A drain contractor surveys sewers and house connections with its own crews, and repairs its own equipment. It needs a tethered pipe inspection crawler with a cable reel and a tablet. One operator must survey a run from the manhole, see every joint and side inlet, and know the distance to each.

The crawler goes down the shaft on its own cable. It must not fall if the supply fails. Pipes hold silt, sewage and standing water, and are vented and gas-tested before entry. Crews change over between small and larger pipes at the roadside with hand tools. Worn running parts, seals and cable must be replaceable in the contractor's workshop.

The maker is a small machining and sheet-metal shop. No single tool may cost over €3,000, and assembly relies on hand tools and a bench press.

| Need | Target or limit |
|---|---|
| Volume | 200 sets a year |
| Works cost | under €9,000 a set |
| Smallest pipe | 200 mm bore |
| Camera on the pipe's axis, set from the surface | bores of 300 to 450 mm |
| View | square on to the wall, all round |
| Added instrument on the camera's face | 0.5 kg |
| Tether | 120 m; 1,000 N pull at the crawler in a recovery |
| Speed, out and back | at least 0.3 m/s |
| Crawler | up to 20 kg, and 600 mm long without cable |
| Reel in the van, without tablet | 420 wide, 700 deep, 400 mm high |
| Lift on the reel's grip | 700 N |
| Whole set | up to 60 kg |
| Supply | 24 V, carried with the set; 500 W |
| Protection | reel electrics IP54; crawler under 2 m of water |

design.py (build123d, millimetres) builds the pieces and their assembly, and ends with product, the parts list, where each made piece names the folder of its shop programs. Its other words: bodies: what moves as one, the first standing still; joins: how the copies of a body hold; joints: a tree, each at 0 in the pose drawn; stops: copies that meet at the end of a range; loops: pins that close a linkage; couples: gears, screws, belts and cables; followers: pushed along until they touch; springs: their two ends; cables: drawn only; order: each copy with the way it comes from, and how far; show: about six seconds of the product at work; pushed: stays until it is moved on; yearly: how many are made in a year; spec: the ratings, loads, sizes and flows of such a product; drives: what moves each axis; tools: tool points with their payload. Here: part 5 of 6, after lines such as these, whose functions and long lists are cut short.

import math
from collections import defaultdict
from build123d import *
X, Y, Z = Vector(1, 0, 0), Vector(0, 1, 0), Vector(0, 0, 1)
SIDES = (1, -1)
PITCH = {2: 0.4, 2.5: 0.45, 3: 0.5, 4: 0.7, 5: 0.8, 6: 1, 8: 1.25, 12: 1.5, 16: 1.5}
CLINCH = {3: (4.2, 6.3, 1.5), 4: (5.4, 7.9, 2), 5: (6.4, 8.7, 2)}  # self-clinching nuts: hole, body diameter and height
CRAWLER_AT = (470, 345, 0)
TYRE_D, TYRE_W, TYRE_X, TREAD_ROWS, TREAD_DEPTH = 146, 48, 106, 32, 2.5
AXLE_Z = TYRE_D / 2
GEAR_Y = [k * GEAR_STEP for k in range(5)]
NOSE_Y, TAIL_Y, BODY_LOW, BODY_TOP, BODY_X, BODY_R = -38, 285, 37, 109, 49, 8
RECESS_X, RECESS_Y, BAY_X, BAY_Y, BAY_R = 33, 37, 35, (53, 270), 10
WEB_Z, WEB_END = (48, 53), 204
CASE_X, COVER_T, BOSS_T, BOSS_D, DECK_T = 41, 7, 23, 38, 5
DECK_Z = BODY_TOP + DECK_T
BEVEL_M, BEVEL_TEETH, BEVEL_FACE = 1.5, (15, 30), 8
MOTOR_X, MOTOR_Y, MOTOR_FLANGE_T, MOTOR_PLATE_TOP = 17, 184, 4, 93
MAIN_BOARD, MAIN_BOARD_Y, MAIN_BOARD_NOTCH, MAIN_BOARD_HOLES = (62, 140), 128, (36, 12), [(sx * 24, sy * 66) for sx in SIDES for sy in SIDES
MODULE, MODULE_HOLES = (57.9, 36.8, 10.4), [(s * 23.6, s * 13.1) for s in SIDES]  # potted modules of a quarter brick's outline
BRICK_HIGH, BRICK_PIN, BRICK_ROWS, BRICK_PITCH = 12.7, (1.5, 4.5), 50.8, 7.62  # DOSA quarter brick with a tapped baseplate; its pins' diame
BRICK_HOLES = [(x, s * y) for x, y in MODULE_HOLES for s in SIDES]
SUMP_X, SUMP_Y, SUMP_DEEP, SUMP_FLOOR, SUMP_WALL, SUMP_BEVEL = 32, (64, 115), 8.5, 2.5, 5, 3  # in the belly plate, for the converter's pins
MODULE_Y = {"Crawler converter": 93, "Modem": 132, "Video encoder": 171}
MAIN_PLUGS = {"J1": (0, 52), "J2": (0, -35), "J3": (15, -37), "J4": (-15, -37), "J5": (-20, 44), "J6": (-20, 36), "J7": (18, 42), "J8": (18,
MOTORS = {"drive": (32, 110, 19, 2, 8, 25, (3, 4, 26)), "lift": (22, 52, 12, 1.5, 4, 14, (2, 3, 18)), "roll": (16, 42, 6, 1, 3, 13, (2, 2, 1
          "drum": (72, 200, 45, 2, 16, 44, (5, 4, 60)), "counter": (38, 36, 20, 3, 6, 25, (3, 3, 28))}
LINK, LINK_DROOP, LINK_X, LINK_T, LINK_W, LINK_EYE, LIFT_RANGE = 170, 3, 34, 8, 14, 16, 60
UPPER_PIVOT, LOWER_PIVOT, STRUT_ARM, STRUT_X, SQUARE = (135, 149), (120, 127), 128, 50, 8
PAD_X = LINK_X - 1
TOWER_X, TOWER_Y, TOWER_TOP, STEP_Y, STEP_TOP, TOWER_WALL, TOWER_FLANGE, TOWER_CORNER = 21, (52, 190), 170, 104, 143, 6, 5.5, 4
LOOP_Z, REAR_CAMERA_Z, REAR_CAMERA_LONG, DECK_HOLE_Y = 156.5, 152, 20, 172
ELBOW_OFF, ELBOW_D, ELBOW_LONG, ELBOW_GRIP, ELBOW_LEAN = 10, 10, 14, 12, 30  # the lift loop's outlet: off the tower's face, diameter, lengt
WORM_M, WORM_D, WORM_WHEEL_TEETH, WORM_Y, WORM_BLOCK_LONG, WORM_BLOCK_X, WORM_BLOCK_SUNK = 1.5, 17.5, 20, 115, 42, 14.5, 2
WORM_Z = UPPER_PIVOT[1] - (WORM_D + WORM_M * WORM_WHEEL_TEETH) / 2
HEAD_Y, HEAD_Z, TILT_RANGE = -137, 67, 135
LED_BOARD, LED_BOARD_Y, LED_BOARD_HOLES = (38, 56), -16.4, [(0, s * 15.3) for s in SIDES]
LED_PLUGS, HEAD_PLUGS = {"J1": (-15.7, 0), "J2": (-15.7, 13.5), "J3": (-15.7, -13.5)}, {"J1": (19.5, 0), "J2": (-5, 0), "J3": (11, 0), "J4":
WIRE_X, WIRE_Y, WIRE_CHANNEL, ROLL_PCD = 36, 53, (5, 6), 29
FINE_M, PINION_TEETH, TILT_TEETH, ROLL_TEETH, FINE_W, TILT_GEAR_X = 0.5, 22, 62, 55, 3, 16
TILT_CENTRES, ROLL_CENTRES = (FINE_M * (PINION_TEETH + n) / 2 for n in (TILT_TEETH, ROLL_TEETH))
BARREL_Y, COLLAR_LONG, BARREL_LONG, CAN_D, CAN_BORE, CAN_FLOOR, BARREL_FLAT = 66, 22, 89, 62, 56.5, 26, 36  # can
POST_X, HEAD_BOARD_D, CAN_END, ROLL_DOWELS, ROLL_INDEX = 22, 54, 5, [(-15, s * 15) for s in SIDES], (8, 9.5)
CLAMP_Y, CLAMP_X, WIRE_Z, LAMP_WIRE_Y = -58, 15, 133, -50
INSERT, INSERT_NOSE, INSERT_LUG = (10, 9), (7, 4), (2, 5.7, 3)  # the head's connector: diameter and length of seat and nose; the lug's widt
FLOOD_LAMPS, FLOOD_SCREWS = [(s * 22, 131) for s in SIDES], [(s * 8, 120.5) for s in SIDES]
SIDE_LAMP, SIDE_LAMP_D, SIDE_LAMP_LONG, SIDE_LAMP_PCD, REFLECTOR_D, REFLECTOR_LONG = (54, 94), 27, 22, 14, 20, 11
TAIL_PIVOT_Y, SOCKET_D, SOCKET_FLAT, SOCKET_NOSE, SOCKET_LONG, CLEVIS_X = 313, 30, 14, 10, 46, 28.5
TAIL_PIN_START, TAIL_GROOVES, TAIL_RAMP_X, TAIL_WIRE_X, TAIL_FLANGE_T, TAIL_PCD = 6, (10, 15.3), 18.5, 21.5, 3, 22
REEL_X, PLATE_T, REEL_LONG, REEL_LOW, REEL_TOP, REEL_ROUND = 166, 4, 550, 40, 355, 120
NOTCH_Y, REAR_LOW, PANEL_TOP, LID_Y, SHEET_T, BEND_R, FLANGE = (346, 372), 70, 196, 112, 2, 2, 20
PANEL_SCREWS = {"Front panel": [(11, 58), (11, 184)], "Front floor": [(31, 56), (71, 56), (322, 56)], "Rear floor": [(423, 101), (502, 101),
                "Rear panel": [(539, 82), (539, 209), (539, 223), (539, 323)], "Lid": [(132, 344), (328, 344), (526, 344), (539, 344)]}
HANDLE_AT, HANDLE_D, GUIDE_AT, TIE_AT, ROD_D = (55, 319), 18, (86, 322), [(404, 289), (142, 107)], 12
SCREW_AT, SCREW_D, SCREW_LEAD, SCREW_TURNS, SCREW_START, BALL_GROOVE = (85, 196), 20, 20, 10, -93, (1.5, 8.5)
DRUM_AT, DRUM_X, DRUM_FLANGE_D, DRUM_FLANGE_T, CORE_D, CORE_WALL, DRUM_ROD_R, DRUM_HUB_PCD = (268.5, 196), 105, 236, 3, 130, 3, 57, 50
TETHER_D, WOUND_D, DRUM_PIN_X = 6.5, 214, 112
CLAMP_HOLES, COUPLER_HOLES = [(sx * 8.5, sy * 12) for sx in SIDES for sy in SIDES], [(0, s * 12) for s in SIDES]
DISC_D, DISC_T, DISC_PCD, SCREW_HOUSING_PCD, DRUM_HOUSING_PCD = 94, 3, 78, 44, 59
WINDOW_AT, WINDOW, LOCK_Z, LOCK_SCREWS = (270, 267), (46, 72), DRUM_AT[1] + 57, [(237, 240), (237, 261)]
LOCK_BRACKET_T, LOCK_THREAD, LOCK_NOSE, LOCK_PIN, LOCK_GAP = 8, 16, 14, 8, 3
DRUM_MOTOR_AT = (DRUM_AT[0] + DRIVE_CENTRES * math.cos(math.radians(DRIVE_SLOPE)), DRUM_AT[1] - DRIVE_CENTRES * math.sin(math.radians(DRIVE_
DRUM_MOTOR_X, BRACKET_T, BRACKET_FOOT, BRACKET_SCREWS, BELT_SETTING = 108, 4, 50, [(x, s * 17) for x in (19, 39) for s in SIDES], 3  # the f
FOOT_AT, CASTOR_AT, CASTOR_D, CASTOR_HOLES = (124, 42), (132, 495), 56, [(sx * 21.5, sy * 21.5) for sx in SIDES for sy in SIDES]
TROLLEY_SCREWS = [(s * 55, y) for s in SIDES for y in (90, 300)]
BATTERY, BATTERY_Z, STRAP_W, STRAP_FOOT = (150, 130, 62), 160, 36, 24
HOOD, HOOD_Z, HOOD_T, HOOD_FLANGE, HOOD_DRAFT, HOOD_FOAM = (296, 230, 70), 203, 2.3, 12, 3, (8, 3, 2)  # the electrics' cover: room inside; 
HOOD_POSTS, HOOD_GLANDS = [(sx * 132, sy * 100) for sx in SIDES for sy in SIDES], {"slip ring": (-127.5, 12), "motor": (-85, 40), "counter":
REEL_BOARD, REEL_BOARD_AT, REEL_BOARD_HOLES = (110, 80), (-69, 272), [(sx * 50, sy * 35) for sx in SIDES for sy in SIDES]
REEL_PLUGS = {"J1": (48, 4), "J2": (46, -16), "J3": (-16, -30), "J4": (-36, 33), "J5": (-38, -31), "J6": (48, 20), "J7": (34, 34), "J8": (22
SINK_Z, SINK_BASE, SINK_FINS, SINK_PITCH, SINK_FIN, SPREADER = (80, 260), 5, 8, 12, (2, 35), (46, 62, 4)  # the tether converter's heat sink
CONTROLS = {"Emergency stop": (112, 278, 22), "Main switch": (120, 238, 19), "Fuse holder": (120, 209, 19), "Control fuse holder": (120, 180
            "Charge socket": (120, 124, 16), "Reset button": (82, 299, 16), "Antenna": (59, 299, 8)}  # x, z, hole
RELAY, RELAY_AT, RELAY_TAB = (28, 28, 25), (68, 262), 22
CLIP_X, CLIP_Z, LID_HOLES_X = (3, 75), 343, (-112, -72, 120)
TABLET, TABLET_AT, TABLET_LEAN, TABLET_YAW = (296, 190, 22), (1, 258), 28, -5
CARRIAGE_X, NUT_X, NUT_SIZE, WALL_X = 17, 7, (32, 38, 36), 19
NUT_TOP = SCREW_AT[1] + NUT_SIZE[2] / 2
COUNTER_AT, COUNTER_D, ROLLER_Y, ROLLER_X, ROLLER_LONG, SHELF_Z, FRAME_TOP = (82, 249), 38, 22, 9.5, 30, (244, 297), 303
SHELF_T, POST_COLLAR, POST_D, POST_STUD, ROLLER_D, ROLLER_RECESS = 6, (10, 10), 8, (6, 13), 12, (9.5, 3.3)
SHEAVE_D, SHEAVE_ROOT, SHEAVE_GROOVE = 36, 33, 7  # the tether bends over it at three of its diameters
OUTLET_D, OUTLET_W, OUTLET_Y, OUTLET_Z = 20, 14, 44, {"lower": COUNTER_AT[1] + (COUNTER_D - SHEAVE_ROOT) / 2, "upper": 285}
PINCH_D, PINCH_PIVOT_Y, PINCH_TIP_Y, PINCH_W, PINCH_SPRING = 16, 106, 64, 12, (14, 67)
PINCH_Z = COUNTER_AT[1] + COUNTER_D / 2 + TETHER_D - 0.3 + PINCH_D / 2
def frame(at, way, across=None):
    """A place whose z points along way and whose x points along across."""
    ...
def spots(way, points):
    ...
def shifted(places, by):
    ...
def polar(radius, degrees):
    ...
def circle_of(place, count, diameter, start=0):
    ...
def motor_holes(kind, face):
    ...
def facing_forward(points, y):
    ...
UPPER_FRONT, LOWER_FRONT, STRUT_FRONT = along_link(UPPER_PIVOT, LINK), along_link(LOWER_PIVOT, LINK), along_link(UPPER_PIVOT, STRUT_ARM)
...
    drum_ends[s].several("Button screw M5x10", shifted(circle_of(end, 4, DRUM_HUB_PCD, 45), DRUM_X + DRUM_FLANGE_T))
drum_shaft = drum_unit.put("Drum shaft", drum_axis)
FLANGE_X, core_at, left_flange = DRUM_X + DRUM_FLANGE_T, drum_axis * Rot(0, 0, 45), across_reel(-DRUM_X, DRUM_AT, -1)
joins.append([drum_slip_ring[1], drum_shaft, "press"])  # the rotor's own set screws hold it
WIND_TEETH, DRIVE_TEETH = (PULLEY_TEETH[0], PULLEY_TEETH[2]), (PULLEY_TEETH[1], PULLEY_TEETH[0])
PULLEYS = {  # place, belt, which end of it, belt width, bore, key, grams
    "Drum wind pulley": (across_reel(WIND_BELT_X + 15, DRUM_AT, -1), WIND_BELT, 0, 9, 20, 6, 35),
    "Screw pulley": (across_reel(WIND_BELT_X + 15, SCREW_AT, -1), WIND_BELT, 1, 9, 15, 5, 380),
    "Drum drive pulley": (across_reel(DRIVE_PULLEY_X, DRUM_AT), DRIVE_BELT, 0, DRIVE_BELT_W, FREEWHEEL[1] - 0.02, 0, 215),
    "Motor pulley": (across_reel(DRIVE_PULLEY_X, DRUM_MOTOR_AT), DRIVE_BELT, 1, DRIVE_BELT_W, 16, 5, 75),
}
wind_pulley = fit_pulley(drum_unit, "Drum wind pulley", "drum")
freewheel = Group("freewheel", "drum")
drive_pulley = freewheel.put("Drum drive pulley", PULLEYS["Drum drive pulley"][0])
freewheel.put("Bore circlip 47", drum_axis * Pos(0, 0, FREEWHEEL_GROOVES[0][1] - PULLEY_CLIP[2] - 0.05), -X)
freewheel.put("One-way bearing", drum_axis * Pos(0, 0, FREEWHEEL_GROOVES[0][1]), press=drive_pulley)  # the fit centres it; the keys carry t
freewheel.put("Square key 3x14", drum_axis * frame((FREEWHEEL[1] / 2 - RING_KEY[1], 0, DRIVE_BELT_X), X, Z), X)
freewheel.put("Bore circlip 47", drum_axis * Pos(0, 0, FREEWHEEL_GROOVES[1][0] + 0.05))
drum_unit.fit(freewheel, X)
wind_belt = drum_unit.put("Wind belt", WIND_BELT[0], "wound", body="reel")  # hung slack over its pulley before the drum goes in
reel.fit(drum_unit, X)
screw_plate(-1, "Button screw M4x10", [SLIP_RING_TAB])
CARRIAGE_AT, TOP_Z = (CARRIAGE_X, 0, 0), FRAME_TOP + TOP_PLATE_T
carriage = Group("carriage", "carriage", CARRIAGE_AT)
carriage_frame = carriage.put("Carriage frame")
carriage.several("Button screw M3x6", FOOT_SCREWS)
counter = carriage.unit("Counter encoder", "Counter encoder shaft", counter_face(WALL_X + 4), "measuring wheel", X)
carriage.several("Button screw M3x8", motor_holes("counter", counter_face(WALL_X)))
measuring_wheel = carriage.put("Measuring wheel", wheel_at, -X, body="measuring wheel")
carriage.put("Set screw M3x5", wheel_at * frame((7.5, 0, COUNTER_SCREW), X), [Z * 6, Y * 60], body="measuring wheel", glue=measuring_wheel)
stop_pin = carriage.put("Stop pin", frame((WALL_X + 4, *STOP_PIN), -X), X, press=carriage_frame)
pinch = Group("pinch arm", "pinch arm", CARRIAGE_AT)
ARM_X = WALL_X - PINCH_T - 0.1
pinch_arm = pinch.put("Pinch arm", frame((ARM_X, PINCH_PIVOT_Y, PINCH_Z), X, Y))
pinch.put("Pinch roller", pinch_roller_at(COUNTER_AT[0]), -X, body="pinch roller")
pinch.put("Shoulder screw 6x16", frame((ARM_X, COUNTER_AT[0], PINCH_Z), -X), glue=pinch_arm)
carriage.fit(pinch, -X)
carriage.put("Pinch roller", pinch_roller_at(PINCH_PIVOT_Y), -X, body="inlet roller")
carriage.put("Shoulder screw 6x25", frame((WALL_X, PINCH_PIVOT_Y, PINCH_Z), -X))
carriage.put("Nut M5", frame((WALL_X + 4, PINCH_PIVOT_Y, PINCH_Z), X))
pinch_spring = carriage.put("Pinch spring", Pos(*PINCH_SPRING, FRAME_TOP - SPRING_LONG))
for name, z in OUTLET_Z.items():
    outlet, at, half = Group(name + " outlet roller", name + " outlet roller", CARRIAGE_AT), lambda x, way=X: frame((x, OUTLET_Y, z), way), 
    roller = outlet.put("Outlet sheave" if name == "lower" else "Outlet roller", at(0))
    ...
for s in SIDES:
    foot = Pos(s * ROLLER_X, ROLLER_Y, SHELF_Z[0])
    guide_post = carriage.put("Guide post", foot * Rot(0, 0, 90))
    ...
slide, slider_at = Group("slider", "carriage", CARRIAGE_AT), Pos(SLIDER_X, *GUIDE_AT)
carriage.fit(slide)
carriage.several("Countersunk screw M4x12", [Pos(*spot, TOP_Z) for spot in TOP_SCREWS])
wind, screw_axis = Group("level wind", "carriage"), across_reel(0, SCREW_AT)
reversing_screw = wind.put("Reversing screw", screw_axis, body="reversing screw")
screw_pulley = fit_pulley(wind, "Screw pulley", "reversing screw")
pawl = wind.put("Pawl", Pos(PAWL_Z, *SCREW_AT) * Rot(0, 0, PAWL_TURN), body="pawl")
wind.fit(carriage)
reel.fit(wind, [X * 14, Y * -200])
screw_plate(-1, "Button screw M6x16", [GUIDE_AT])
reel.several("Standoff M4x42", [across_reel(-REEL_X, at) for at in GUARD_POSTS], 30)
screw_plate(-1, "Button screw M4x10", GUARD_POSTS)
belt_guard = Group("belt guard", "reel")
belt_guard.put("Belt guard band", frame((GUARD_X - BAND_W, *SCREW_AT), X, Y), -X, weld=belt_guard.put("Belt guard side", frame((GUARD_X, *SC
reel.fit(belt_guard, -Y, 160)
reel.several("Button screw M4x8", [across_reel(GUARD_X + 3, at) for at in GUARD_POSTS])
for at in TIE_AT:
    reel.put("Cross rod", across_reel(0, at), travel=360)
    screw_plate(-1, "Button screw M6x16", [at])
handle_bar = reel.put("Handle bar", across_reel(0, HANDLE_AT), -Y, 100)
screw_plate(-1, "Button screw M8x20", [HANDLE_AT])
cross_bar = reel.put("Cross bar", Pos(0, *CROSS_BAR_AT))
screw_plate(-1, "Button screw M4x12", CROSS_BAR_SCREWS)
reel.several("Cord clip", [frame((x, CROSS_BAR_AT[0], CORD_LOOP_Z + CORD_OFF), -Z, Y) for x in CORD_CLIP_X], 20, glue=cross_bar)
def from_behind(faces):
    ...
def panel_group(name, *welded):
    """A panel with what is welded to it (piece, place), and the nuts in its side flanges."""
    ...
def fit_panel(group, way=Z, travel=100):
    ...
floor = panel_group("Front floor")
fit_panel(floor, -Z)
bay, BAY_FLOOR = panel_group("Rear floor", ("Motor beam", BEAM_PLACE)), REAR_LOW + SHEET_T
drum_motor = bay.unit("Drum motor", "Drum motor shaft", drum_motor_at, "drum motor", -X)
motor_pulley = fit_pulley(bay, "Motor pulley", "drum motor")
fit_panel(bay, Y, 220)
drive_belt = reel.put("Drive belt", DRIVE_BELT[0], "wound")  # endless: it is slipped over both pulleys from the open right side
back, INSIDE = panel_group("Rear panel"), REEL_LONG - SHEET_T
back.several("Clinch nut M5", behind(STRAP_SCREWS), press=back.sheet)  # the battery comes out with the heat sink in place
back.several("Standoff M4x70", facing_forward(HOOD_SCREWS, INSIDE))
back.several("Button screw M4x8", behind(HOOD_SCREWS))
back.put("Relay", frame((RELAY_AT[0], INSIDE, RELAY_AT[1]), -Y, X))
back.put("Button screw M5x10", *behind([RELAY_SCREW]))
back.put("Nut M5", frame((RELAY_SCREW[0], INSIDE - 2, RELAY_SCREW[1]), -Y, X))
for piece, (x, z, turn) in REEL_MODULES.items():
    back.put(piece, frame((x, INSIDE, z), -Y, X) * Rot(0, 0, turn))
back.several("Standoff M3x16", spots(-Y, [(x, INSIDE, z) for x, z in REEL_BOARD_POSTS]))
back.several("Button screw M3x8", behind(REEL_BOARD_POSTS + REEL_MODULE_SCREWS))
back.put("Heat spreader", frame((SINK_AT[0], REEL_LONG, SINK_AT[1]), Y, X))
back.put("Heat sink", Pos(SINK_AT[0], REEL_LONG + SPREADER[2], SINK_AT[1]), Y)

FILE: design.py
back.several("Cap screw M3x16", shifted(behind(SINK_SCREWS), SPREADER[2] + SINK_BASE))
back.put("Reel board", frame((REEL_BOARD_AT[0], INSIDE - 16, REEL_BOARD_AT[1]), -Y, X))
back.several("Button screw M3x6", spots(-Y, [(x, INSIDE - 17.6, z) for x, z in REEL_BOARD_POSTS]))
for piece, (x, z, hole) in CONTROLS.items():
    back.put(piece, frame((x, REEL_LONG, z), Y))
    back.put(f"Panel nut M{hole}", frame((x, INSIDE, z), -Y))
battery_at, hood_at = frame((0, INSIDE, BATTERY_Z), -Y, X), frame((0, INSIDE, HOOD_Z), -Y, X)
back.put("Battery tray", battery_at)
back.put("Battery", battery_at * Pos(0, 0, SHEET_T))
back.put("Battery strap", battery_at * Pos(0, 0, SHEET_T), travel=100)
back.several("Button screw M5x8", facing_forward(STRAP_SCREWS, INSIDE - 2 * SHEET_T), 80)
back.put("Cover gasket", hood_at, travel=90, glue=back.sheet)
hood = Group("electrics cover", "reel")
hood.put("Electrics cover", hood_at)
hood.several("Cable gland", [hood_at * Pos(*spot, HOOD[2] + HOOD_T) for spot in HOOD_GLANDS.values()])
hood.several("Gland nut", [hood_at * frame((*spot, HOOD[2]), -Z) for spot in HOOD_GLANDS.values()], 90)
back.fit(hood, -Y)
back.several("Button screw M4x8", facing_forward(HOOD_SCREWS, INSIDE - HOOD[2] - HOOD_T))
fit_panel(back, Y, 120)
fit_panel(panel_group("Front panel"), -Y, 60)
lid_unit = panel_group("Lid")
lid_unit.several("Clinch nut M3", from_behind(lid_front(CLIP_X)), press=lid_unit.sheet)
for x in CLIP_X:
    lid_unit.put("Crank clip", frame((x, LID_Y, CLIP_Z), -Y, Z))
    lid_unit.put("Countersunk screw M3x8", frame((x, LID_Y - 3, CLIP_Z), -Y))
fit_panel(lid_unit)

right = Group("right plate", "reel")
right.put("Right plate", frame((REEL_X, 0, 0), X, Y))
disc = across_reel(REEL_X + PLATE_T, SCREW_AT)
right.put("Bearing disc", disc)
right.several("Button screw M4x8", shifted(circle_of(disc, 4, DISC_PCD, 45), DISC_T))
fit_bearing_housings(right, 1)
lock_bracket = right.put("Lock bracket", frame((REEL_X - LOCK_BRACKET_T, 0, 0), X, Y), -X)
right.put("Drive belt cover", BELT_COVER_PLACE)
right.several("Button screw M4x8", BELT_COVER_SCREWS)
right.several("Button screw M4x12", [across_reel(REEL_X + PLATE_T, at) for at in LOCK_SCREWS])
plunger = right.unit("Lock plunger", "Lock plunger pin", frame((REEL_X, DRUM_AT[0], LOCK_Z), X, Z), "lock pin", travel=80, glue=lock_bracket)
reel.fit(right, X)
joins += [[journals["drum", -1], drum_shaft, "press"], [journals["reversing screw", -1], reversing_screw, "press"]]
screw_plate(1, "Button screw M4x8", [at for screws in PANEL_SCREWS.values() for at in screws])
screw_plate(1, "Button screw M4x12", CROSS_BAR_SCREWS)
screw_plate(1, "Button screw M6x16", [GUIDE_AT, *TIE_AT])
screw_plate(1, "Button screw M8x20", [HANDLE_AT])

TABLET_PLACE = Pos(*TABLET_AT, REEL_TOP) * Rot(0, 0, TABLET_YAW)
tablet = Group("tablet", "reel")
tablet_case = tablet.put("Tablet case", TABLET_PLACE, rests=lid_unit.sheet)
tablet.put("Tablet", TABLET_PLACE * TABLET_FACE, press=tablet_case)  # the case's lip is stretched over it
reel.fit(tablet)
reel.fit(crawler, X, 200)
order += reel.steps


def copies(piece, shape):
    return [place * shape for place in places[piece]]


# ---------------------------------------------------------------- the product
ALU, SHEET_ALU, STAINLESS, FREE_STAINLESS = "aluminium 6061-T6", "aluminium 5052-H32", "stainless steel 304", "stainless steel 303"
BLUE = "#0c4a82 paint"
MADE = {
    (ALU, "aluminium"): ["Body", "Side cover", "Deck", "Belly plate", "Motor plate", "Lift tower", "Fender", "Worm block", "Lift motor plate", "Carrier", "Flood housing", "Flood bezel", "Lamp yoke",
                         "Side lamp housing", "Lens housing", "Face plate", "Fork", "Barrel", "Motor can", "Bearing spacer", "Roll motor plate", "Tail clevis", "Small wheel hub", "Drum bearing housing",
                         "Screw bearing housing", "Drum hub", "Drum core", "Drum rod", "Cross bar", "Lock bracket", "Carriage frame", "Top plate", "Slider", "Measuring wheel", "Pinch arm",
                         "Motor flange", "Pinion spacer", "Cheek cover", "Tether clamp", "Index ring"],
    (ALU, "#e0601e paint"): ["Rim half", "Wheel hub"],
    (SHEET_ALU, "aluminium"): ["Left plate", "Right plate", "Bearing disc", "Drum flange", "Belt guard side", "Belt guard band", "Heat spreader"],
    ("aluminium 6063-T6", "aluminium"): ["Heat sink"],
    (SHEET_ALU, "black paint"): ["Drive belt cover"],
    ("stainless steel 316", "stainless steel"): ["Front axle", "Rear axle", "Lift shaft", "Roll shaft", "Trunnion", "Hollow trunnion", "Tail socket", "Tether plug"],
    (FREE_STAINLESS, "stainless steel"): ["Drum shaft", "Reversing screw", "Handle bar", "Cross rod", "Guide post"],
    ("brass C360", "nickel"): ["Lock ring"],
    (STAINLESS, "stainless steel"): ["Upper link", "Lower link", "Lower guard", "Upper guard", "Guard mount"],
    ("alloy steel 42CrMo4", "blackened steel"): ["Spur gear", "Worm"],
    ("phosphor bronze", "bronze"): ["Worm wheel", "Pawl", "Tail trunnion"],
    ("brass C360", "brass"): ["Pinion", "Tilt gear", "Roll gear"],
    ("steel DC01", BLUE): ["Front panel", "Front floor", "Rear floor", "Rear panel", "Motor beam"],
    (SHEET_ALU, BLUE): ["Lid"],
    ("steel DC01", "zinc steel"): ["Battery tray", "Battery strap", "Motor bracket"],
    ("acetal (POM)", "black plastic"): ["Nut block", "Pinch roller", "Outlet roller", "Outlet sheave"],
    ("ABS V0", "black plastic"): ["Electrics cover"],
    ("acetal (POM)", "white plastic"): ["Guide roller", "Crank clip"],
    ("rubber NR", "black rubber"): ["Small tyre"],
    ("PA12", "black plastic"): ["Camera cradle"],
    ("stainless steel 304", "steel"): ["Pinch spring"],
    ("FR4", "green plastic"): ["Main board", "Head board", "Reel board"],
    ("FR4", "black plastic"): ["LED board"],
}
STANDARDS = {"Cap screw": "ISO4762", "Button screw": "ISO7380", "Countersunk screw": "ISO10642", "Set screw": "ISO4026"}


def thread(male, d, start, end, pitch=None):
    return {"male": male, "d": d, "pitch": pitch or PITCH[d], "from": numbers(start), "to": numbers(end)}


def tapped(where, m, depth):
    return [thread(False, m, place.position, (place * Pos(0, 0, -depth)).position) for place in where]


def bought(name, material, finish, grams, *threads, **more):
    return {"bought": name, "material": material, "finish": finish, "grams": grams, **({"threads": list(threads)} if threads else {}), **more}


def motor(piece, kind, name, grams, finish="steel"):
    *_, shaft, length, (m, _, _) = MOTORS[kind]
    return {piece: bought(name, "steel", finish, grams, *tapped(motor_holes(kind, Pos()), m, 2.5 * m)), piece + " shaft": bought(name, "steel", "steel", round(0.006 * shaft**2 * (length + 8), 1))}


def standoff(m, length, stud):
    far = thread(True, m, (0, 0, 0), (0, 0, -stud)) if stud else thread(False, m, (0, 0, 0), (0, 0, 8))
    return bought(f"hexagon standoff M{m} x {length}, " + ("male-female" if stud else "female"), "brass", "nickel", round(0.05 * m * length, 1), thread(False, m, (0, 0, length), (0, 0, length - 8)), far)


def module(name, holes=MODULE_HOLES, grams=55):
    return bought(name, "aluminium", "dark grey paint", grams, *tapped([frame((*hole, 0), -Z) for hole in holes], 3, 8))


def rubber(name, grams):
    return bought(name, "rubber NBR", "black rubber", grams)


WET_KEY, PLUNGER = "Square key 4x14", "index plunger M16 x 1.5, long nose, hardened 8 mm pin, pull ring, lock-out"
OTHER_BEARINGS = {"6700": ("ball bearing 6700, 10 x 15 x 4", 0.9, 0.9), "708A": ("angular contact ball bearing 708A, 8 x 22 x 7", 4, 8)}  # name, grams of the inner and the outer ring
STANDOFFS = {(3, 40): 5, (3, 12): 5, (3, 22): 8, (3, 16): 0, (4, 33): 6, (4, 42): 0, (4, 70): 0}
CONTROL_UNITS = {  # name, finish, grams; head, its height, depth behind the panel
    "Emergency stop": ("emergency stop button 22 mm, 40 mm head, twist release, 2 NC, 10 A, IP65", "red plastic", 60, 40, 30, 45),
    "Main switch": ("latching push switch 19 mm, 24 V 5 A, IP65", "stainless steel", 25, 15, 7, 30),
    "Reset button": ("momentary push button 16 mm, 1 NO, 24 V 2 A, IP65", "blue plastic", 15, 13, 7, 28),
    **{piece: (f"sealed panel fuse holder with {amps} A fuse 6.3 x 32", "black plastic", 16, 17, 14, 42) for piece, amps in (("Fuse holder", 30), ("Control fuse holder", 1), ("Charge fuse holder", 6.3))},
    "Charge socket": ("circular panel socket 16 mm, 2 shrouded poles, 7 A, with screw cap, IP67", "nickel", 15, 17, 9, 16),
    "Antenna": ("stub antenna 2.4 GHz with bulkhead socket", "black plastic", 12, 9, 40, 14),
}


def make_control(piece):
    return make_panel_unit(CONTROLS[piece][2], *CONTROL_UNITS[piece][3:])


BOUGHT = {
    **motor("Drive motor", "drive", "planetary gear motor 32 mm, 24 V 70 W, 135 rpm, 4.5 N m, Hall encoder", 440),
    **motor("Lift motor", "lift", "planetary gear motor 22 mm, 24 V 10 W, 22 rpm, 1 N m, encoder", 95),
    **motor("Roll motor", "roll", "planetary gear motor 16 mm, 12 V 3 W, 15 rpm, 0.35 N m, slip clutch, encoder", 36),
    **motor("Drum motor", "drum", "planetary gear motor 72 mm, 24 V 180 W, 100 rpm, 11 N m, spring-applied brake holding 25 N m, encoder, IP65", 3600, "black paint"),
    **motor("Counter encoder", "counter", "incremental rotary encoder 38 mm, 5 V, 600 pulses, 6 mm shaft", 95, "black paint"),
    **{piece: bought("micro gear motor 12 mm, 12 V 3 W, 18 rpm, 0.2 N m, slip clutch, encoder", "steel", "steel", grams) for piece, grams in (("Tilt motor", 12), ("Tilt motor shaft", 1))},
    **{piece: bought("hollow shaft potentiometer 10 k, 14 mm bore", "PBT-GF30", "blue plastic", 3) for piece in ("Potentiometer", "Potentiometer rotor")},
    **{piece: bought("capsule slip ring 12.5 mm, 12 ways, 2 A", "PBT-GF30", "black plastic", grams) for piece, grams in (("Head slip ring", 6), ("Head slip ring rotor", 2))},
    "Drum slip ring": bought("sealed pancake slip ring, bore 20, 5 ways, 10 A", "aluminium", "chrome", 75, *tapped([Pos(0, DRUM_AT[0] - SLIP_RING_TAB[0], 8)], 4, 8)),
    "Drum slip ring rotor": bought("sealed pancake slip ring, bore 20, 5 ways, 10 A", "PBT-GF30", "black plastic", 20),
    **{piece: bought("gas spring with eyes 4/12, stroke 40, length 145, 60 N", "stainless steel", "stainless steel", grams) for piece, grams in (("Gas spring", 35), ("Gas spring rod", 12))},
    "Castor": bought("fixed castor 56 x 18, rubber tread, 70 high", "steel", "zinc steel", 110),
    "Castor wheel": bought("fixed castor 56 x 18, rubber tread, 70 high", "PP", "dark grey plastic", 45),
    "Lock plunger": bought(PLUNGER, "alloy steel 42CrMo4", "nickel", 52, thread(True, LOCK_THREAD, (0, 0, 0), (0, 0, -LOCK_BRACKET_T))),
    "Lock plunger pin": bought(PLUNGER, "stainless steel", "stainless steel", 28),
    "Bevel wheel": bought("straight bevel gear, module 1.5, 30 teeth, hardened, bore 15, keyway", "steel C45", "steel", 65),
    "Bevel pinion": bought("straight bevel gear, module 1.5, 15 teeth, hardened, long hub ground to 15 k6, bore 8, keyway", "steel C45", "steel", 32),

    **{piece: bought(f"timing pulley HTD 5M, {belt[1][which]} teeth, {wide} mm belt, keyed bore {bore:.0f}" + " with two circlip grooves" * (not key), "aluminium", "aluminium", grams,
                     *[thread(False, 4, *[(0, r, PULLEY_HUB / 2) for r in (bore / 2, bore / 2 + 6)])] * bool(key)) for piece, (_, belt, which, wide, bore, key, grams) in PULLEYS.items()},
    "One-way bearing": bought("sealed sprag clutch CSK20PP, 20 x 47 x 14, 50 N m, keyways 6 x 1.6 inside and 3 x 1.5 outside", "bearing steel", "steel", 110),
    "Low key 6x4x14": bought("parallel key DIN6885-3 B 6 x 4 x 14, low pattern", "steel C45", "steel", 2.6),
    "Bore circlip 47": bought("bore circlip DIN 472 47 x 1.75, groove 49.5 x 1.85", "spring steel", "zinc steel", 6.4, flexible=True),
    "Tolerance ring": bought("tolerance ring 14 x 16 x 18, slips at 14 N m", "spring steel", "steel", 2),
    "Wind belt": bought("timing belt HTD 5M, 9 wide, 615 long", "rubber", "black rubber", 19, flexible=True),
    "Drive belt": bought("timing belt HTD 5M, 25 wide, 535 long", "rubber", "black rubber", 47, flexible=True),
    "Tyre": bought("foam-filled tyre 6 x 2, block tread", "rubber NR", "#26282b rubber", 500),
    "Tether": bought("tether cable 6.5 mm, 4 cores of 0.75 mm2, screen, aramid, polyurethane, 120 m", "TPU", "#e8601c plastic", 5800),
    "Axle seal": rubber("rotary shaft seal 17 x 28 x 7, two sprung lips back to back, nbr", 6.5),
    "Lift seal": rubber("rotary shaft seal 12 x 19 x 5, two lips back to back, nbr", 2),
    "Roll seal": rubber("rotary shaft seal 20 x 30 x 5, stainless spring, nbr", 4),
    "Tilt seal": rubber("rotary shaft seal 12 x 18 x 3, nbr", 1),
    "Cover O-ring": rubber("O-ring 228 x 2, nbr", 2.8),
    "Deck O-ring": rubber("O-ring 180 x 2, nbr", 2.2),
    "Tower O-ring": rubber("O-ring 115 x 2, nbr", 1.4),
    "Face O-ring": rubber("O-ring 62 x 1.5, nbr", 0.4),
    "Flood O-ring": rubber("O-ring 39 x 1.5, nbr", 0.3),
    "Cheek O-ring": rubber("O-ring 47 x 1.5, nbr", 0.3),
    "Cover gasket": bought("self-adhesive closed-cell EPDM foam tape 8 x 3", "foam", "black rubber", 4),
    "Potting": bought("epoxy potting resin", "resin", "black plastic", 1.2),
    "Index magnet": {"bought": "MAGNET 3x1"},
    "Hall switch": bought("Hall switch in a 3 mm barrel, 3.3 V 0.01 W", "PBT-GF30", "black plastic", 0.3),
    "Tether coupler": bought("cable coupler with fixing base, 5 poles, 10 A, keyed, IP68", "PBT-GF30", "black plastic", 16, *tapped(under(COUPLER_HOLES, 0), 4, 6.5)),
    "Cable seal": rubber("single cable seal for 2.5 mm, 4.4 x 6, nbr", 0.1),
    "Idler pin": {"bought": "ISO2338 10x16"},
    "Stop pin": {"bought": "ISO2338 4x14"},
    "Tapping screw": {"bought": "TAPPING 2.2x6.5"},
    **{f"Clinch nut M{m}": bought(f"self-clinching nut M{m} for sheet from 1.4", "steel", "zinc steel", round(0.035 * m**2, 1), thread(False, m, (0, 0, -1.4), (0, 0, high))) for m, (_, _, high) in CLINCH.items()},
    "Nut M5": {"bought": "ISO4032 M5"},
    "Nut M6": {"bought": "ISO4032 M6"},
    "Grooved pin 5x12": bought("half-length grooved pin ISO 8741 5 x 12", "stainless steel", "stainless steel", 1.8),
    "Spring pin 5x30": bought("spring pin ISO 8752 5 x 30", "spring steel", "blackened steel", 3),
    "Circlip 15": bought("shaft circlip DIN 471 15 x 1, groove 14.3 x 1.1", "spring steel", "blackened steel", 0.7, flexible=True),
    "Circlip 20": bought("shaft circlip DIN 471 20 x 1.2, groove 19 x 1.3", "spring steel", "zinc steel", 1.3, flexible=True),
    "Circlip 14": bought("shaft circlip DIN 471 14 x 1, groove 13.4 x 1.1", "spring steel", "blackened steel", 0.6, flexible=True),
    "Washer M4": {"bought": "ISO7089 M4", "material": "stainless steel", "finish": "stainless steel"},
    "Washer M5": bought("heavy washer DIN 7349 5.3 x 15 x 2", "stainless steel", "stainless steel", 2.4),
    "Thrust washer": bought("PTFE washer 12.2 x 22 x 0.9", "PTFE", "white plastic", 0.5),
    "Pivot spacer": bought("spacer sleeve 6.2 x 10 x 4.9, nylon", "PA6", "white plastic", 0.3),
    "Idler bush": bought("sintered bronze bush 10 x 15 x 8", "sintered bronze", "bronze", 5.3),
    "Lift bush": bought("sintered bronze bush 12 x 16 x 12", "sintered bronze", "bronze", 7),
    "Slider bush": bought("plain bush 12 x 14 x 15, plastic", "PA6", "dark grey plastic", 0.9),
    **{f"Link bush {length}": bought(f"polymer pivot bearing 6 x 8 x {length} with collar 12 x 1", "PA6", "dark grey plastic", 0.4) for length in (8, 10)},
    **{f"Shoulder screw 6x{length}": bought(f"shoulder screw 6 x {length}, M5, ISO 7379, A2", "stainless steel", "stainless steel", round(3.8 + 0.22 * length, 1), thread(True, 5, (0, 0, -2.4), (0, 0, -9.5))) for length in (10, 12, 16, 20, 25)},
    **{f"Standoff M{m}x{length}": standoff(m, length, stud) for (m, length), stud in STANDOFFS.items()},
    "Cable gland": bought("cable gland M12 x 1.5, nickel-plated brass, IP68", "brass", "nickel", 12, thread(True, 12, (0, 0, 0), (0, 0, -6))),
    "Gland nut": bought("lock nut M12 x 1.5 for a cable gland", "brass", "nickel", 2, thread(False, 12, (0, 0, 0), (0, 0, 3))),
    "Loop connector": bought("right-angle flange connector M12 x 1 with gasket, 12 poles, IP68", "stainless steel", "dark grey steel", 22, thread(True, 12, (0, 0, 0), (0, 0, -10), 1)),
    "Fill valve": bought("gas fill valve M8 with cap and bonded seal", "stainless steel", "stainless steel", 9, thread(True, 8, (0, 0, 0), (0, 0, -6))),
    "Rear camera": bought("rear camera 1080p with two LEDs, 12 V 3 W, IP68, M12 x 1", "stainless steel", "black paint", 40, thread(True, 12, (0, 0, 0), (0, 0, -10), 1)),
    "Zoom camera": bought("zoom camera module 1080p, 10x, 12 V 3 W, on a tapped metal chassis", "aluminium", "black paint", 75, *tapped(ZOOM_SCREWS, 2, ZOOM_THREAD)),
    "Window": bought("sapphire window 32 x 2, dark coated", "glass", "#0c0d10 plastic", 6.4),
    "LED lens": bought("glass lens 10 x 2", "glass", "clear", 0.4),
    "Light sensor window": bought("glass window 5 x 3, infrared pass", "glass", "#141c40 plastic", 0.2),
    "Lamp glass": bought("glass window 20 x 2, toughened", "glass", "clear", 1.6),
    "Reflector lamp": bought("LED reflector lamp 20 mm, 12 V 3 W", "aluminium", "chrome", 6),
    "Head connector": bought("circular connector insert 10 mm, keyed, 12 sockets, 2 A", "PBT-GF30", "black plastic", 1.5),
    "Head connector plug": bought("circular connector insert 10 mm, keyed, 12 shrouded pins, 2 A", "PBT-GF30", "black plastic", 1.5),
    "Socket contacts": bought("connector insert 13 mm, 4 gold pins, 10 A", "PBT-GF30", "black plastic", 3),
    "Plug contacts": bought("connector insert 11 mm, 4 shrouded gold sockets, 10 A", "PBT-GF30", "black plastic", 3),
    "Spring sleeve": bought("spring bend protector 10 x 13 x 90", "stainless steel", "stainless steel", 25),
    "Crawler converter": module("DC converter 66 to 110 V in, 24 V out, 240 W, quarter brick", BRICK_HOLES, 75),
    "Tether converter": module("isolated DC converter 24 V to 96 V, 300 W, quarter brick", BRICK_HOLES, 75),
    "Modem": module("power-line modem module with Ethernet and serial port, 24 V 3 W"),
    "Video encoder": module("H.264 video encoder module, two 1080p inputs, Ethernet, 24 V 4 W"),
    "Insulation monitor": module("insulation monitor module for 96 V DC with 4 A fuse and trip relay, 2 W"),
    "Access point": module("wireless access point module, 24 V 3 W"),
    "Battery": bought("lithium-ion battery 24 V 15 Ah, 35 A, with protection board and thermistor", "ABS", "blue plastic", 2300),
    "Relay": bought("sealed power relay 24 V, 40 A, with fixing tab and coil diode", "PA6", "black plastic", 35),
    "Cord clip": bought("self-adhesive cable clip 16 x 16, for 4 mm", "PA6", "black plastic", 0.8),
    "Foot": bought("rubber foot 47 x 40 with steel washer", "rubber", "black rubber", 65),
    "Trolley handle": bought("telescopic trolley handle, 110 between the tubes", "aluminium", "black plastic", 420, *tapped([Pos(*spot) for spot in TROLLEY_SCREWS], 5, 10)),
    "Tablet": bought("tablet computer 11.5 inch, with radio and battery", "aluminium", "#1b2f78 plastic", 560),
    "Tablet case": bought("rugged tablet case with kickstand", "PC", "#27354d plastic", 430),
    **{piece: bought(name, "PA6", finish, grams, thread(True, CONTROLS[piece][2], (0, 0, 0), (0, 0, -10), 1)) for piece, (name, finish, grams, *_) in CONTROL_UNITS.items()},
    **{f"Panel nut M{d}": bought(f"panel nut M{d} x 1", "brass", "nickel", round(d / 5), thread(False, d, (0, 0, 0), (0, 0, 3), 1)) for d in (12, *[hole for _, _, hole in CONTROLS.values()])},
}
pieces = {name: {"folder": name.lower().replace(" ", "_"), "material": material, "finish": finish} for (material, finish), names in MADE.items() for name in names} | BOUGHT
for name in places:
    kind, _, size = name.rpartition(" ")
    if kind in STANDARDS:
        pieces[name] = {"bought": f"{STANDARDS[kind]} {size}", "material": "stainless steel", "finish": "stainless steel"}
    elif kind == "O-ring":
        pieces[name] = {"bought": "ORING " + size}
    elif kind == "Cable bush":
        bore, outside, long = map(float, size.split("x"))
        pieces[name] = rubber("rubber cable sleeve " + size, round(0.001 * (outside**2 - bore**2) * long, 2))
    elif kind == "Dowel":
        pieces[name] = {"bought": "ISO2338 " + size, "material": "stainless steel", "finish": "stainless steel"}
    elif kind == "Spacer":
        bore, outside, long = map(float, size.split("x"))
        pieces[name] = bought("stainless spacer sleeve " + size, "stainless steel", "stainless steel", round(0.0062 * (outside**2 - bore**2) * long, 2))
    elif kind in ("Key", "Square key"):
        width, length = map(int, size.split("x"))
        pieces[name] = bought(f"parallel key DIN6885 {'A' if kind == 'Key' else 'B'} {width} x {width} x {length}", "stainless steel" if name == WET_KEY else "steel C45", "steel", round(0.0073 * width**2 * length, 1))
    elif name.endswith(("inner ring", "outer ring")):
        number = name.split()[1]
        pieces[name] = bought(OTHER_BEARINGS[number][0], "bearing steel", "steel", OTHER_BEARINGS[number][1 + ("outer" in name)]) if number in OTHER_BEARINGS else {"bought": "BEARING " + number}
pieces["Dowel 2x4"]["material"] = pieces["Tail socket"]["material"]
pieces["Barrel"]["threads"] = [thread(True, CAN_THREAD, *[(0, 0, z) for z in CAN_THREAD_Z], 1)]
pieces["Motor can"]["threads"] = [thread(False, CAN_THREAD, *[(0, 0, z) for z in CAN_THREAD_Z], 1)]
pieces["Tail socket"]["threads"] = [thread(True, RING_THREAD, (0, 0, SOCKET_END - 11), (0, 0, SOCKET_END), 1.5)]
pieces["Lock ring"]["threads"] = [thread(False, RING_THREAD, (0, 0, -10), (0, 0, -1), 1.5)]
pieces["Guide post"]["threads"] = [thread(True, POST_STUD[0], (0, 0, -POST_STUD[1]), (0, 0, -SHELF_T / 2))]


def on_crawler(*point):
    return numbers(Vector(CRAWLER_AT) + Vector(point))


def on_head(*point):
    return numbers(Vector(HEAD_AT) + Vector(point))


def joint(name, on, moves, at, axis, kind="hinge", **more):
    return {"name": name, "type": kind, "on": on, "moves": moves, "at": numbers(at), "axis": numbers(axis), **more}


def couple(follows, drive, ratio, follower, driver, **more):
    return {"follows": follows, "drive": drive, "ratio": round(ratio, 6), "between": [follower, driver], **more}


WIND_RATIO = WIND_TEETH[0] / WIND_TEETH[1]
DRUM_PER_MM = 360 / SCREW_LEAD / WIND_RATIO
# The drum turns without a stop through all 120 m, and the screw reverses the carriage after each layer; the range is one layer, with the pawl in the right-hand groove
DRUM_RANGE = [(PAWL_Z - end) * DRUM_PER_MM for end in (SCREW_START + SCREW_LEAD * SCREW_TURNS, SCREW_START)]
PINCH_RANGE = math.degrees(math.asin((SHELF_Z[1] - PINCH_Z - PINCH_W / 2) / (PINCH_PIVOT_Y - PINCH_TIP_Y)))
joints = [
    # The crawler is a free vehicle that steers by skidding and goes as far as its tether
    joint("travel", "reel", "crawler", on_crawler(0, 0, AXLE_Z), -Y, "slide", range=[0, 600], loose=True),
    joint("lift", "crawler", "lift arm", on_crawler(0, *UPPER_PIVOT), -X, range=[0, LIFT_RANGE]),
    joint("lift worm", "crawler", "lift worm", on_crawler(0, WORM_Y, WORM_Z), Y),
    joint("carrier pivot", "lift arm", "carrier", on_crawler(0, *UPPER_FRONT), X),
    joint("head roll", "carrier", "fork", on_head(0, BARREL_Y, 0), Y),
    joint("roll motor", "carrier", "roll motor", on_head(0, BARREL_Y + PLATE_Z, -ROLL_CENTRES), Y),
    joint("head tilt", "fork", "ball", HEAD_AT, X, range=[-TILT_RANGE, TILT_RANGE]),
    joint("tilt motor", "ball", "tilt motor", on_head(TILT_MOTOR_X, 0, TILT_CENTRES), X),
    joint("tail", "crawler", "tail", on_crawler(0, TAIL_PIVOT_Y, AXLE_Z), X, range=[0, 90], holds_by="load"),  # the tether lifts it when the crawler is lowered
    joint("drum", "reel", "drum", (0, *DRUM_AT), X, range=DRUM_RANGE),
    joint("drum motor", "reel", "drum motor", (DRUM_MOTOR_X, *DRUM_MOTOR_AT), X),
    joint("reversing screw", "reel", "reversing screw", (0, *SCREW_AT), X),
    joint("level wind", "reel", "carriage", (PAWL_Z, *GUIDE_AT), X, "slide"),
    joint("pawl", "carriage", "pawl", (PAWL_Z, SCREW_AT[0], NUT_TOP - 4), Z),
    joint("measuring wheel", "carriage", "measuring wheel", (CARRIAGE_X + WALL_X, *COUNTER_AT), X),
    joint("pinch arm", "carriage", "pinch arm", (CARRIAGE_X + ARM_X, PINCH_PIVOT_Y, PINCH_Z), -X, range=[0, round(PINCH_RANGE, 1)]),
    joint("pinch roller", "pinch arm", "pinch roller", (CARRIAGE_X, COUNTER_AT[0], PINCH_Z), X),
    joint("inlet roller", "carriage", "inlet roller", (CARRIAGE_X, PINCH_PIVOT_Y, PINCH_Z), X),
    *[joint(name + " outlet roller", "carriage", name + " outlet roller", (CARRIAGE_X, OUTLET_Y, z), X) for name, z in OUTLET_Z.items()],
    joint("lock pin", "reel", "lock pin", (REEL_X, DRUM_AT[0], LOCK_Z), -X, "slide", range=[0, 8], holds_by=plunger),
]

couples = [
    couple("lift worm", "lift", WORM_WHEEL_TEETH, worm, worm_wheel),
    couple("roll motor", "head roll", -ROLL_TEETH / PINION_TEETH, roll_pinion, roll_gear),
    couple("tilt motor", "head tilt", TILT_TEETH / PINION_TEETH, tilt_pinion, tilt_gear),
    couple("drum motor", "drum", DRIVE_TEETH[0] / DRIVE_TEETH[1], motor_pulley, drive_pulley, belt=drive_belt),
    couple("reversing screw", "drum", WIND_RATIO, screw_pulley, wind_pulley, belt=wind_belt),
    couple("level wind", "reversing screw", -SCREW_LEAD / 360, pawl, reversing_screw),
]
loops, drives = [], [
    {"joint": "lift", "by": lift_motor, "rated": 7.5, "peak": 12, "speed": 6.6, "brake": True},  # it has no brake of its own: the worm, with a lead of 4.9 degrees, locks itself
    {"joint": "head roll", "by": roll_motor, "rated": 0.7, "peak": 1.2, "speed": 36},
    {"joint": "head tilt", "by": tilt_motor, "rated": 0.45, "peak": 0.7, "speed": 38},
    {"joint": "drum", "by": drum_motor, "rated": 21, "peak": 26, "speed": 300, "brake": True},  # the crawler, 16.7 kg, asks 17 N m when it hangs on the full drum
]
for s, side in HAND.items():
    turn = [gear_body(s, k) for k in range(4)] + [side + " wheels"]
    joints += [joint(turn[k], "crawler", gear_body(s, k), on_crawler(s * CASE_X, GEAR_Y[k], AXLE_Z), X) for k in range(5)]
    joints += [
        joint(side + " motor", "crawler", side + " motor", on_crawler(s * MOTOR_X, MOTOR_Y, AXLE_Z), Y),
        joint(side + " lower link", "crawler", side + " lower link", on_crawler(s * (LINK_X + LINK_T / 2), *LOWER_PIVOT), -X),
        joint(side + " gas spring", "crawler", side + " gas spring", on_crawler(s * STRUT_X, *LOWER_PIVOT), -X),
        joint(side + " gas spring rod", side + " gas spring", side + " gas spring rod", on_crawler(s * STRUT_X, *STRUT_FRONT), STRUT_WAY.normalized(), "slide"),
        joint(side + " guide roller", "carriage", side + " guide roller", (CARRIAGE_X + s * ROLLER_X, ROLLER_Y, sum(SHELF_Z) / 2), Z),
        joint(side + " castor", "reel", side + " castor", (s * CASTOR_AT[0], CASTOR_AT[1], CASTOR_D / 2), X),
    ]
    couples += [couple(turn[k], turn[k + 1], -1, gears[s, k], gears[s, k + 1]) for k in (3, 2, 1, 0)]
    couples.append(couple(side + " motor", turn[4], s * BEVEL_TEETH[1] / BEVEL_TEETH[0], pinions[s], bevels[s]))
    loops.append({"between": [side + " lower link", "carrier"], "at": on_crawler(s * (LINK_X + LINK_T / 2), *LOWER_FRONT), "axis": [1, 0, 0]})
    loops.append({"between": [side + " gas spring rod", "lift arm"], "at": on_crawler(s * STRUT_X, *STRUT_FRONT), "axis": [1, 0, 0]})
    drives.append({"joint": turn[4], "by": drive_motors[s], "rated": 8.5, "peak": 10.5, "speed": 405})


def drive_to(distance):
    """The crawler rolls forward while the drum pays out as much tether."""
    rolling = {"left wheels": TYRE_D, "right wheels": TYRE_D, "drum": WOUND_D - TETHER_D, "measuring wheel": COUNTER_D, "pinch roller": -PINCH_D, "inlet roller": -PINCH_D, "lower outlet roller": SHEAVE_ROOT}
    return {"travel": distance} | {name: round(math.degrees(2 * distance / d), 1) + 0.0 for name, d in rolling.items()}


def cable(d, finish, *legs):
    """legs: (body, points...); a point is in the frame of the reel, its carriage, the crawler or the head."""
    origins = {"crawler": CRAWLER_AT, "tail": CRAWLER_AT, "lift arm": CRAWLER_AT, "carrier": CRAWLER_AT, "fork": HEAD_AT, "ball": HEAD_AT, "carriage": CARRIAGE_AT}
    stops = [(body, Vector(origins.get(body, (0, 0, 0))) + Vector(point)) for body, *points in legs for point in points]
    chords = [b - a for (_, a), (_, b) in zip(stops, stops[1:])]
    ways = [chords[0]] + [a + b for a, b in zip(chords, chords[1:])] + [chords[-1]]
    return {"d": d, "finish": finish, "through": [[body, numbers(at), numbers(way.normalized())] for (body, at), way in zip(stops, ways)]}


def in_can(*points):
    return ("carrier", *[(x, HEAD_Y + BARREL_Y + y, HEAD_Z + z) for x, y, z in points])


def main_plug(name, away=0, ahead=0):
    x, y = MAIN_PLUGS[name]
    return x, MAIN_BOARD_Y + y - ahead, MOTOR_PLATE_TOP + 1.6 + away


def through_notch(x):
    """Up past the main board's front end, and aft over it."""
    front = MAIN_BOARD_Y - MAIN_BOARD[1] / 2
    return (x, front + 2, MOTOR_PLATE_TOP - 12), (x, front + 8, MOTOR_PLATE_TOP + 4)


def service_loop(name, x, y, turn_y):
    """From the deck's hole forward under the deck and back to a socket, so that the deck is plugged in while it lies beside the hull."""
    far, z = math.copysign(29, x), BODY_TOP - 2.6
    return (x, y, DECK_Z + 8), (x, y - 1, BODY_TOP + 2), (x, y - 12, z), (x, turn_y + 13, z), ((x + far) / 2, turn_y, z), (far, turn_y + 13, z), main_plug(name, 11.5, 14), main_plug(name)


def led_plug(name, away=0):
    return LED_PLUGS[name][0], LED_BOARD_Y + away, LED_PLUGS[name][1]


def reel_plug(name, away=0, aside=0):
    x, z = REEL_PLUGS[name]
    return REEL_BOARD_AT[0] + x, REEL_LONG - SHEET_T - 17.6 - away, REEL_BOARD_AT[1] + z + aside


def terminal(piece, across=0, up=0):
    x, z, _ = CONTROLS[piece]
    return x + across, REEL_LONG - CONTROL_UNITS[piece][-1], z + up


def through_gland(name):
    """From inside the electrics' cover outward."""
    x, z = HOOD_GLANDS[name]
    return [(x, INSIDE - HOOD[2] - out, HOOD_Z + z) for out in (-6, 8, 24)]


def round_drum(*points):
    """Points (x, radius, degrees aft from the top) on the drum."""
    return ("drum", *[(x, DRUM_AT[0] + polar(r, angle)[1], DRUM_AT[1] + polar(r, angle)[0]) for x, r, angle in points])


def brick_pin(piece, row, side, away=0):
    """The tip of a converter's input (row 1) or output (row -1) pin, in the frame of its unit."""
    tip = (places[piece][0] * Pos(row * BRICK_ROWS / 2, side * BRICK_PITCH, BRICK_HIGH + BRICK_PIN[1] + away)).position
    return tip - Vector(CRAWLER_AT) * (piece == "Crawler converter")


def relay_blade(across, up):
    return RELAY_AT[0] + 6 * across, INSIDE - RELAY[2], RELAY_AT[1] + 6 * up


MODULE_FACE, MODULE_Z, MODULE_SIDE, LEAD_Z = INSIDE - MODULE[2], WEB_Z[0] - 5, MODULE[0] / 2, BODY_LOW - SUMP_DEEP + 3.4
BATTERY_END, BATTERY_TOP, CLAMPED_X = BATTERY[0] / 2, BATTERY_Z + BATTERY[1] / 2, -FLANGE_X - (TETHER_D - CLAMP_BITE) / 2
ORANGE, RED, BLACK, GREY = "#e8601c plastic", "red plastic", "black plastic", "grey plastic"
TETHER_Z, FLOOR_Z = COUNTER_AT[1] + (COUNTER_D + TETHER_D) / 2, TETHER_D / 2
# Rails
#   24 V control, 0.5 A: battery > 1 A fuse > main switch > reel board J1, which feeds the modem, the access point and the stop chain.
#   Stop chain, 0.1 A: J8 > the stop button's first contact > the reset button (J9), bridged by K1's own contact > the coils of K1 and of the power relay (J10), and the bridge's enable.
#     The brake's coil is fed through K1's second contact and the stop button's second contact, so its springs close it even while the falling crawler drives the motor.
#     Twisting the button out starts nothing: K1 stays dropped until reset is pressed, and the controller, which reads the chain, has cleared its commands.
#   24 V drive, up to 23 A if unchecked, held to 480 W by the controller, which slows the wheels: battery > 30 A fuse > relay > reel board J2, which feeds the drum's bridge (9.5 A), its brake (1 A fuse) and the tether converter (13 A).
#     A 30 V suppressor takes what the motor returns until the brake has closed. The controller reads this rail's current and voltage too, and sets the brake if the voltage leaves 20 to 31 V, as after a blown fuse.
#   Charging, 5 A: capped socket > 6.3 A fuse > battery.
#   96 V floating, 2.9 A at most: tether converter > insulation monitor > drum slip ring > coupler > tether > tail plug > main board J1 > J11 > crawler converter. The tether's 5.6 ohms leave 80 V at the crawler.
#     The monitor keeps it off until a crawler is plugged in, and trips on 2 mA from a core to the screen. The modems talk on the tether's other pair.
#   24 V, 10 A: crawler converter > two leads of 1.5 mm2 > main board J2, an XT30 for 15 A; it feeds three bridges, the modem, the video encoder and the 12 V regulator.
#   12 V, 3 A: main board > lift loop > lamps (1 A) and head board (1 A) > head slip ring > LED board. Each board makes its own 3.3 V; the reel board makes 5 V for its encoders.
# Drivers and inputs
#   Wheel motors with their Hall encoders: main board U1 and U2, J3 and J4. Lift motor and encoder: U4, J5. Height potentiometer: J6. The hull's pressure and its slope: sensors on the main board.
#   Flood and side lamps: main board Q1, through the lift loop on J8.
#   Roll motor and encoder: head board U2, J2; roll index: J4. Tilt motor and encoder: head board U3, then LED board J2. Head LEDs: head board Q1. Damp in the head: a sensor on the head board.
#   Video: the zoom camera (LED board J3 > main board J8) and the rear camera (J7) each have their own pair to the video encoder (J10), which sends both by Ethernet to the modem.
#   Drum motor, its brake and encoder: reel board U1 and Q1, J3. Counter encoder: reel board J4. Stop button: J8. Reset button: J9. Power relay: J10.
cables = [
    cable(TETHER_D, ORANGE, ("reel", (CARRIAGE_X, 252, 299)), ("carriage", (0, 130, TETHER_Z + 3), *[(0, y, TETHER_Z) for y in (PINCH_PIVOT_Y, COUNTER_AT[0], OUTLET_Y)], (0.5, 20, TETHER_Z - 5)),
          ("reel", (CARRIAGE_X + 2, 0, 235), (21, -15, 191), (31, -25, 130), (60, -28, 76), (104, -20, 33), (156, 0, 14), (210, 106, FLOOR_Z), (278, 223, FLOOR_Z), (312, 346, FLOOR_Z), (303, 450, FLOOR_Z), (290, 680, FLOOR_Z), (320, 900, FLOOR_Z), (400, 975, 12)),
          ("tail", (-6, 560, 52), (0, 494, AXLE_Z), (0, 469, AXLE_Z), (0, TAIL_PIVOT_Y + SOCKET_END, AXLE_Z))),
    cable(7, "#e08a3c plastic", ("crawler", *[(LOOP_PLACE * LOOP_OUTLET * Pos(0, 0, z)).position for z in (-ELBOW_GRIP, 0)], (-19, 96, 182)),
          ("lift arm", (-32, 95, 192), (-49, 90, 201), (-61, 75, 206), (-62, 57, 206), (-54, 43, 200), (-40, 36, 188), (-29, 33, 177)),
          ("carrier", (-16, 33, 165), (-5, 26, 149), (-1, 13, 137), (0, -2, WIRE_Z), (0, -14, WIRE_Z))),
    # crawler
    cable(3, BLACK, ("tail", (0, TAIL_PIVOT_Y + SOCKET_END - PLUG_IN - SOCKET_INSERT[1], AXLE_Z), (0, TAIL_PIVOT_Y + 7, AXLE_Z)),
          ("crawler", *[(x, y, AXLE_Z) for x, y in ((7, TAIL_PIVOT_Y), (TAIL_WIRE_X - 5, TAIL_PIVOT_Y), (TAIL_WIRE_X, TAIL_PIVOT_Y - 5), (TAIL_WIRE_X, TAIL_Y + 10), (TAIL_WIRE_X, TAIL_Y - 5), (TAIL_WIRE_X, BAY_Y[1] - 1))],
           (12, 256, 77), (0, 232, 86), (0, 210, 99), (0, 196, 99), main_plug("J1", 3))),
    *[cable(2.6, colour, ("crawler", brick_pin("Crawler converter", -1, s, -1), (-17 - 2 * s, 82 - 3 * s, LEAD_Z), (-4 - 1.5 * s, 70, LEAD_Z + 1.5), (-1.4 * s, 65.5, 41), (-1.4 * s, 62.5, 51),
                          *through_notch(-1.4 * s), main_plug("J2", 3))) for s, colour in zip(SIDES, (RED, BLACK))],
    *[cable(1.8, colour, ("crawler", brick_pin("Crawler converter", 1, s, -1), (17 + 2 * s, 82 - 3 * s, LEAD_Z), (6 + s, 72, LEAD_Z + 1), (s, 70, 41), (s, 69.5, 53), (9 + s, 62, 66),
                          *through_notch(10.3 + s), (17 + s, 78, 104.5), main_plug("J11", 9 + s, 18), main_plug("J11", 4 + 1.5 * s, 6))) for s, colour in zip(SIDES, (ORANGE, GREY))],

    *[cable(3, GREY, ("crawler", (s * MODULE_SIDE, MODULE_Y[piece] - 4, MODULE_Z), *[(s * 32.5, y, MODULE_Z) for y in (MODULE_Y[piece] - 14, 100, 82)], (s * 20, 68, 42), (s * 4.2, 66, 49),
                      *through_notch(s * 7), main_plug(name, 11, 4), main_plug(name))) for s, piece, name in ((1, "Modem", "J9"), (-1, "Video encoder", "J10"))],
    cable(3, "blue plastic", ("crawler", (MODULE_SIDE, MODULE_Y["Video encoder"], MODULE_Z), (32.5, 160, MODULE_Z), (32.5, 148, MODULE_Z), (MODULE_SIDE, MODULE_Y["Modem"] + 5, MODULE_Z))),
    *[cable(4, BLACK, ("crawler", (s * MOTOR_X, MOTOR_Y - MOTORS["drive"][1], AXLE_Z - 8), (s * 15, 64, AXLE_Z - 4), *through_notch(s * 14), main_plug(name, 4))) for s, name in zip(SIDES, ("J3", "J4"))],
    cable(2.5, BLACK, ("crawler", (5, 63, WORM_Z + 9.5), (7, 75, WORM_Z + 11.5), (8, 104, WORM_Z + 11.5), (8, 111, 139.5), (8, 116, 152), (8, 135, 162), (8, 157, 148), *service_loop("J5", -2, 174, 102))),
    cable(2, GREY, ("crawler", (-12, 146, 149), (-10, 164, 143), *service_loop("J6", -5, 171, 106))),
    cable(3, BLACK, ("crawler", (0, TOWER_Y[1] - REAR_CAMERA_LONG, REAR_CAMERA_Z), (0, 162, 144), *service_loop("J7", 1.5, 175, 102))),
    cable(4, BLACK, ("crawler", (0, STEP_Y + 10, LOOP_Z), (8, 120, 160), (12, 135, 162.5), (12, 157, 152), *service_loop("J8", 4.5, 172, 106))),
    # carrier and head
    cable(4, BLACK, ("carrier", (0, -16, WIRE_Z), (0, -48, WIRE_Z), (0, CLAMP_Y, WIRE_Z - 9), (0, CLAMP_Y, FOOT_Z + INSERT[1]))),
    *[cable(1.8, RED, ("carrier", (s * 2.6, -16, WIRE_Z), (s * 1.2, -62, WIRE_Z - 1), (s * 1.2, YOKE_Y + 1.5, WIRE_Z - 1), (s * 4, YOKE_Y - 1.5, z), (s * 10, YOKE_Y - 1.5, z), (s * 18, YOKE_Y - 1.5, z), (x, YOKE_Y - 4, z))) for s, (x, z) in zip(SIDES, FLOOD_LAMPS)],
    *[cable(2.5, BLACK, ("carrier", (s * 2, -16, WIRE_Z + 2), (s * 2, -44, WIRE_Z + 1), *[(s * x, LAMP_WIRE_Y, WIRE_Z) for x in (8, 20, PAD_X, PAD_X + 3)], (s * 47, -54, 127), (s * 54, -55, 104),
                        *[(s * SIDE_LAMP[0], y, SIDE_LAMP[1]) for y in (-63, YOKE_Y + 2, YOKE_Y - 8)])) for s in SIDES],
    cable(4, BLACK, in_can((0, CLAMP_Z, BARREL_FLAT - INSERT[1]), (0, CLAMP_Z + 5, POST_X), (0, CAN_FLOOR, POST_X), (0, PLATE_Z + 3, POST_X - 1), (0, PLATE_Z + 25, HEAD_PLUGS["J1"][0]))),
    cable(2.5, BLACK, in_can((0, PLATE_Z + 42, 8 - ROLL_CENTRES), (0, PLATE_Z + 37, -3), (0, PLATE_Z + 26.6, HEAD_PLUGS["J2"][0]))),
    cable(2.5, GREY, in_can((0, PLATE_Z + 19, 4), (0, PLATE_Z + 21, 8), (0, PLATE_Z + 25, HEAD_PLUGS["J3"][0]))),
    cable(1.5, BLACK, in_can((ROLL_INDEX[1], PLATE_Z + 5, ROLL_INDEX[0]), (11, PLATE_Z + 15, 8.5), (HEAD_PLUGS["J4"][1], PLATE_Z + 25, HEAD_PLUGS["J4"][0]))),
    cable(2.5, GREY, ("fork", (0, BARREL_Y + PLATE_Z - 6, 0), (0, WIRE_Y + 8, 0), (-8, WIRE_Y, 0), (8 - WIRE_X, WIRE_Y + 1, 0), (-WIRE_X, WIRE_Y - 7, 0), (-WIRE_X, 26, 0), (-WIRE_X, 7, 0), (8 - WIRE_X, -1, 0), (-TILT_GEAR_X - 3, 0, 0)),
          ("ball", (-14.5, -2.5, 0), led_plug("J1", 7), led_plug("J1"))),
    cable(1.5, BLACK, ("ball", led_plug("J3"), led_plug("J3", 5), (-17, -8, -6.5), (-16, -2, -6), (-ZOOM[0] / 2, 2, -6))),
    cable(1.5, BLACK, ("ball", led_plug("J2"), led_plug("J2", 5), (-17, -TILT_MOTOR[1] / 2, TILT_CENTRES))),
    # reel: battery, fuses, switches, relay and charge socket
    cable(4, RED, ("reel", (BATTERY_END, 492, 212), (102, 491, 211), terminal("Fuse holder", -3))),
    cable(4, RED, ("reel", terminal("Fuse holder", 3), (118, 488, 226), (88, 494, 250), relay_blade(1, -1))),
    cable(4, RED, ("reel", relay_blade(-1, 1), (48, 498, 268), (-8, 494, 262), reel_plug("J2", 20, 3.6), reel_plug("J2", 0, 3.6))),
    cable(4, BLACK, ("reel", (-30, 492, BATTERY_TOP), (-27, 494, 241), reel_plug("J2", 20, -3.6), reel_plug("J2", 0, -3.6))),
    cable(2.5, RED, ("reel", (BATTERY_END, 492, 200), (102, 492, 189), terminal("Control fuse holder", -3))),
    cable(2, RED, ("reel", terminal("Control fuse holder", 3), (133, 495, 194), (134, 500, 226), terminal("Main switch", 4))),
    cable(2, RED, ("reel", terminal("Main switch", -4), (100, 500, 258), (60, 488, 280), (-8, 494, 278), reel_plug("J1", 20), reel_plug("J1"))),
    *[cable(2.5, colour, ("reel", terminal("Emergency stop", 0, 4 * s), (104, 490, 276 + 4 * s), (60, 484, 260 + 2 * s), (-30, 486, 244 + 2 * s), reel_plug("J8", 24, s), reel_plug("J8")))
      for s, colour in zip(SIDES, (RED, GREY))],
    cable(2.5, GREY, ("reel", terminal("Reset button"), (72, 504, 301), (-34, 503, 306), reel_plug("J9", 14), reel_plug("J9"))),
    *[cable(2, colour, ("reel", relay_blade(s, s), (58 + 4 * s, 508 - 2 * s, 256 + 5 * s), (-18, 505 - 2 * s, 240), reel_plug("J10", 14, s), reel_plug("J10"))) for s, colour in zip(SIDES, (RED, BLACK))],
    cable(2.5, RED, ("reel", (BATTERY_END, 492, 188), (98, 490, 172), terminal("Charge fuse holder", -3))),
    cable(2.5, RED, ("reel", terminal("Charge fuse holder", 3), (124, 496, 141), (124, 506, 127), terminal("Charge socket", 3))),
    cable(2.5, BLACK, ("reel", terminal("Charge socket", -3), (108, 502, 124), (BATTERY_END, 492, 124))),
    # reel: modules, drum motor, counter and slip ring
    cable(2, GREY, ("reel", terminal("Antenna"), (51, 524, 299), (37, 526, 299), (29, MODULE_FACE, 299))),
    cable(3, BLACK, ("reel", reel_plug("J7"), reel_plug("J7", 14), (-8, 517, 305), (-2, MODULE_FACE, 305))),
    cable(3, BLACK, ("reel", reel_plug("J6"), reel_plug("J6", 14), (-6, 517, 268), (-2, MODULE_FACE, 263))),
    cable(4, "blue plastic", ("reel", (22, MODULE_FACE, 256), (22, 520, 271), (22, MODULE_FACE, 286))),
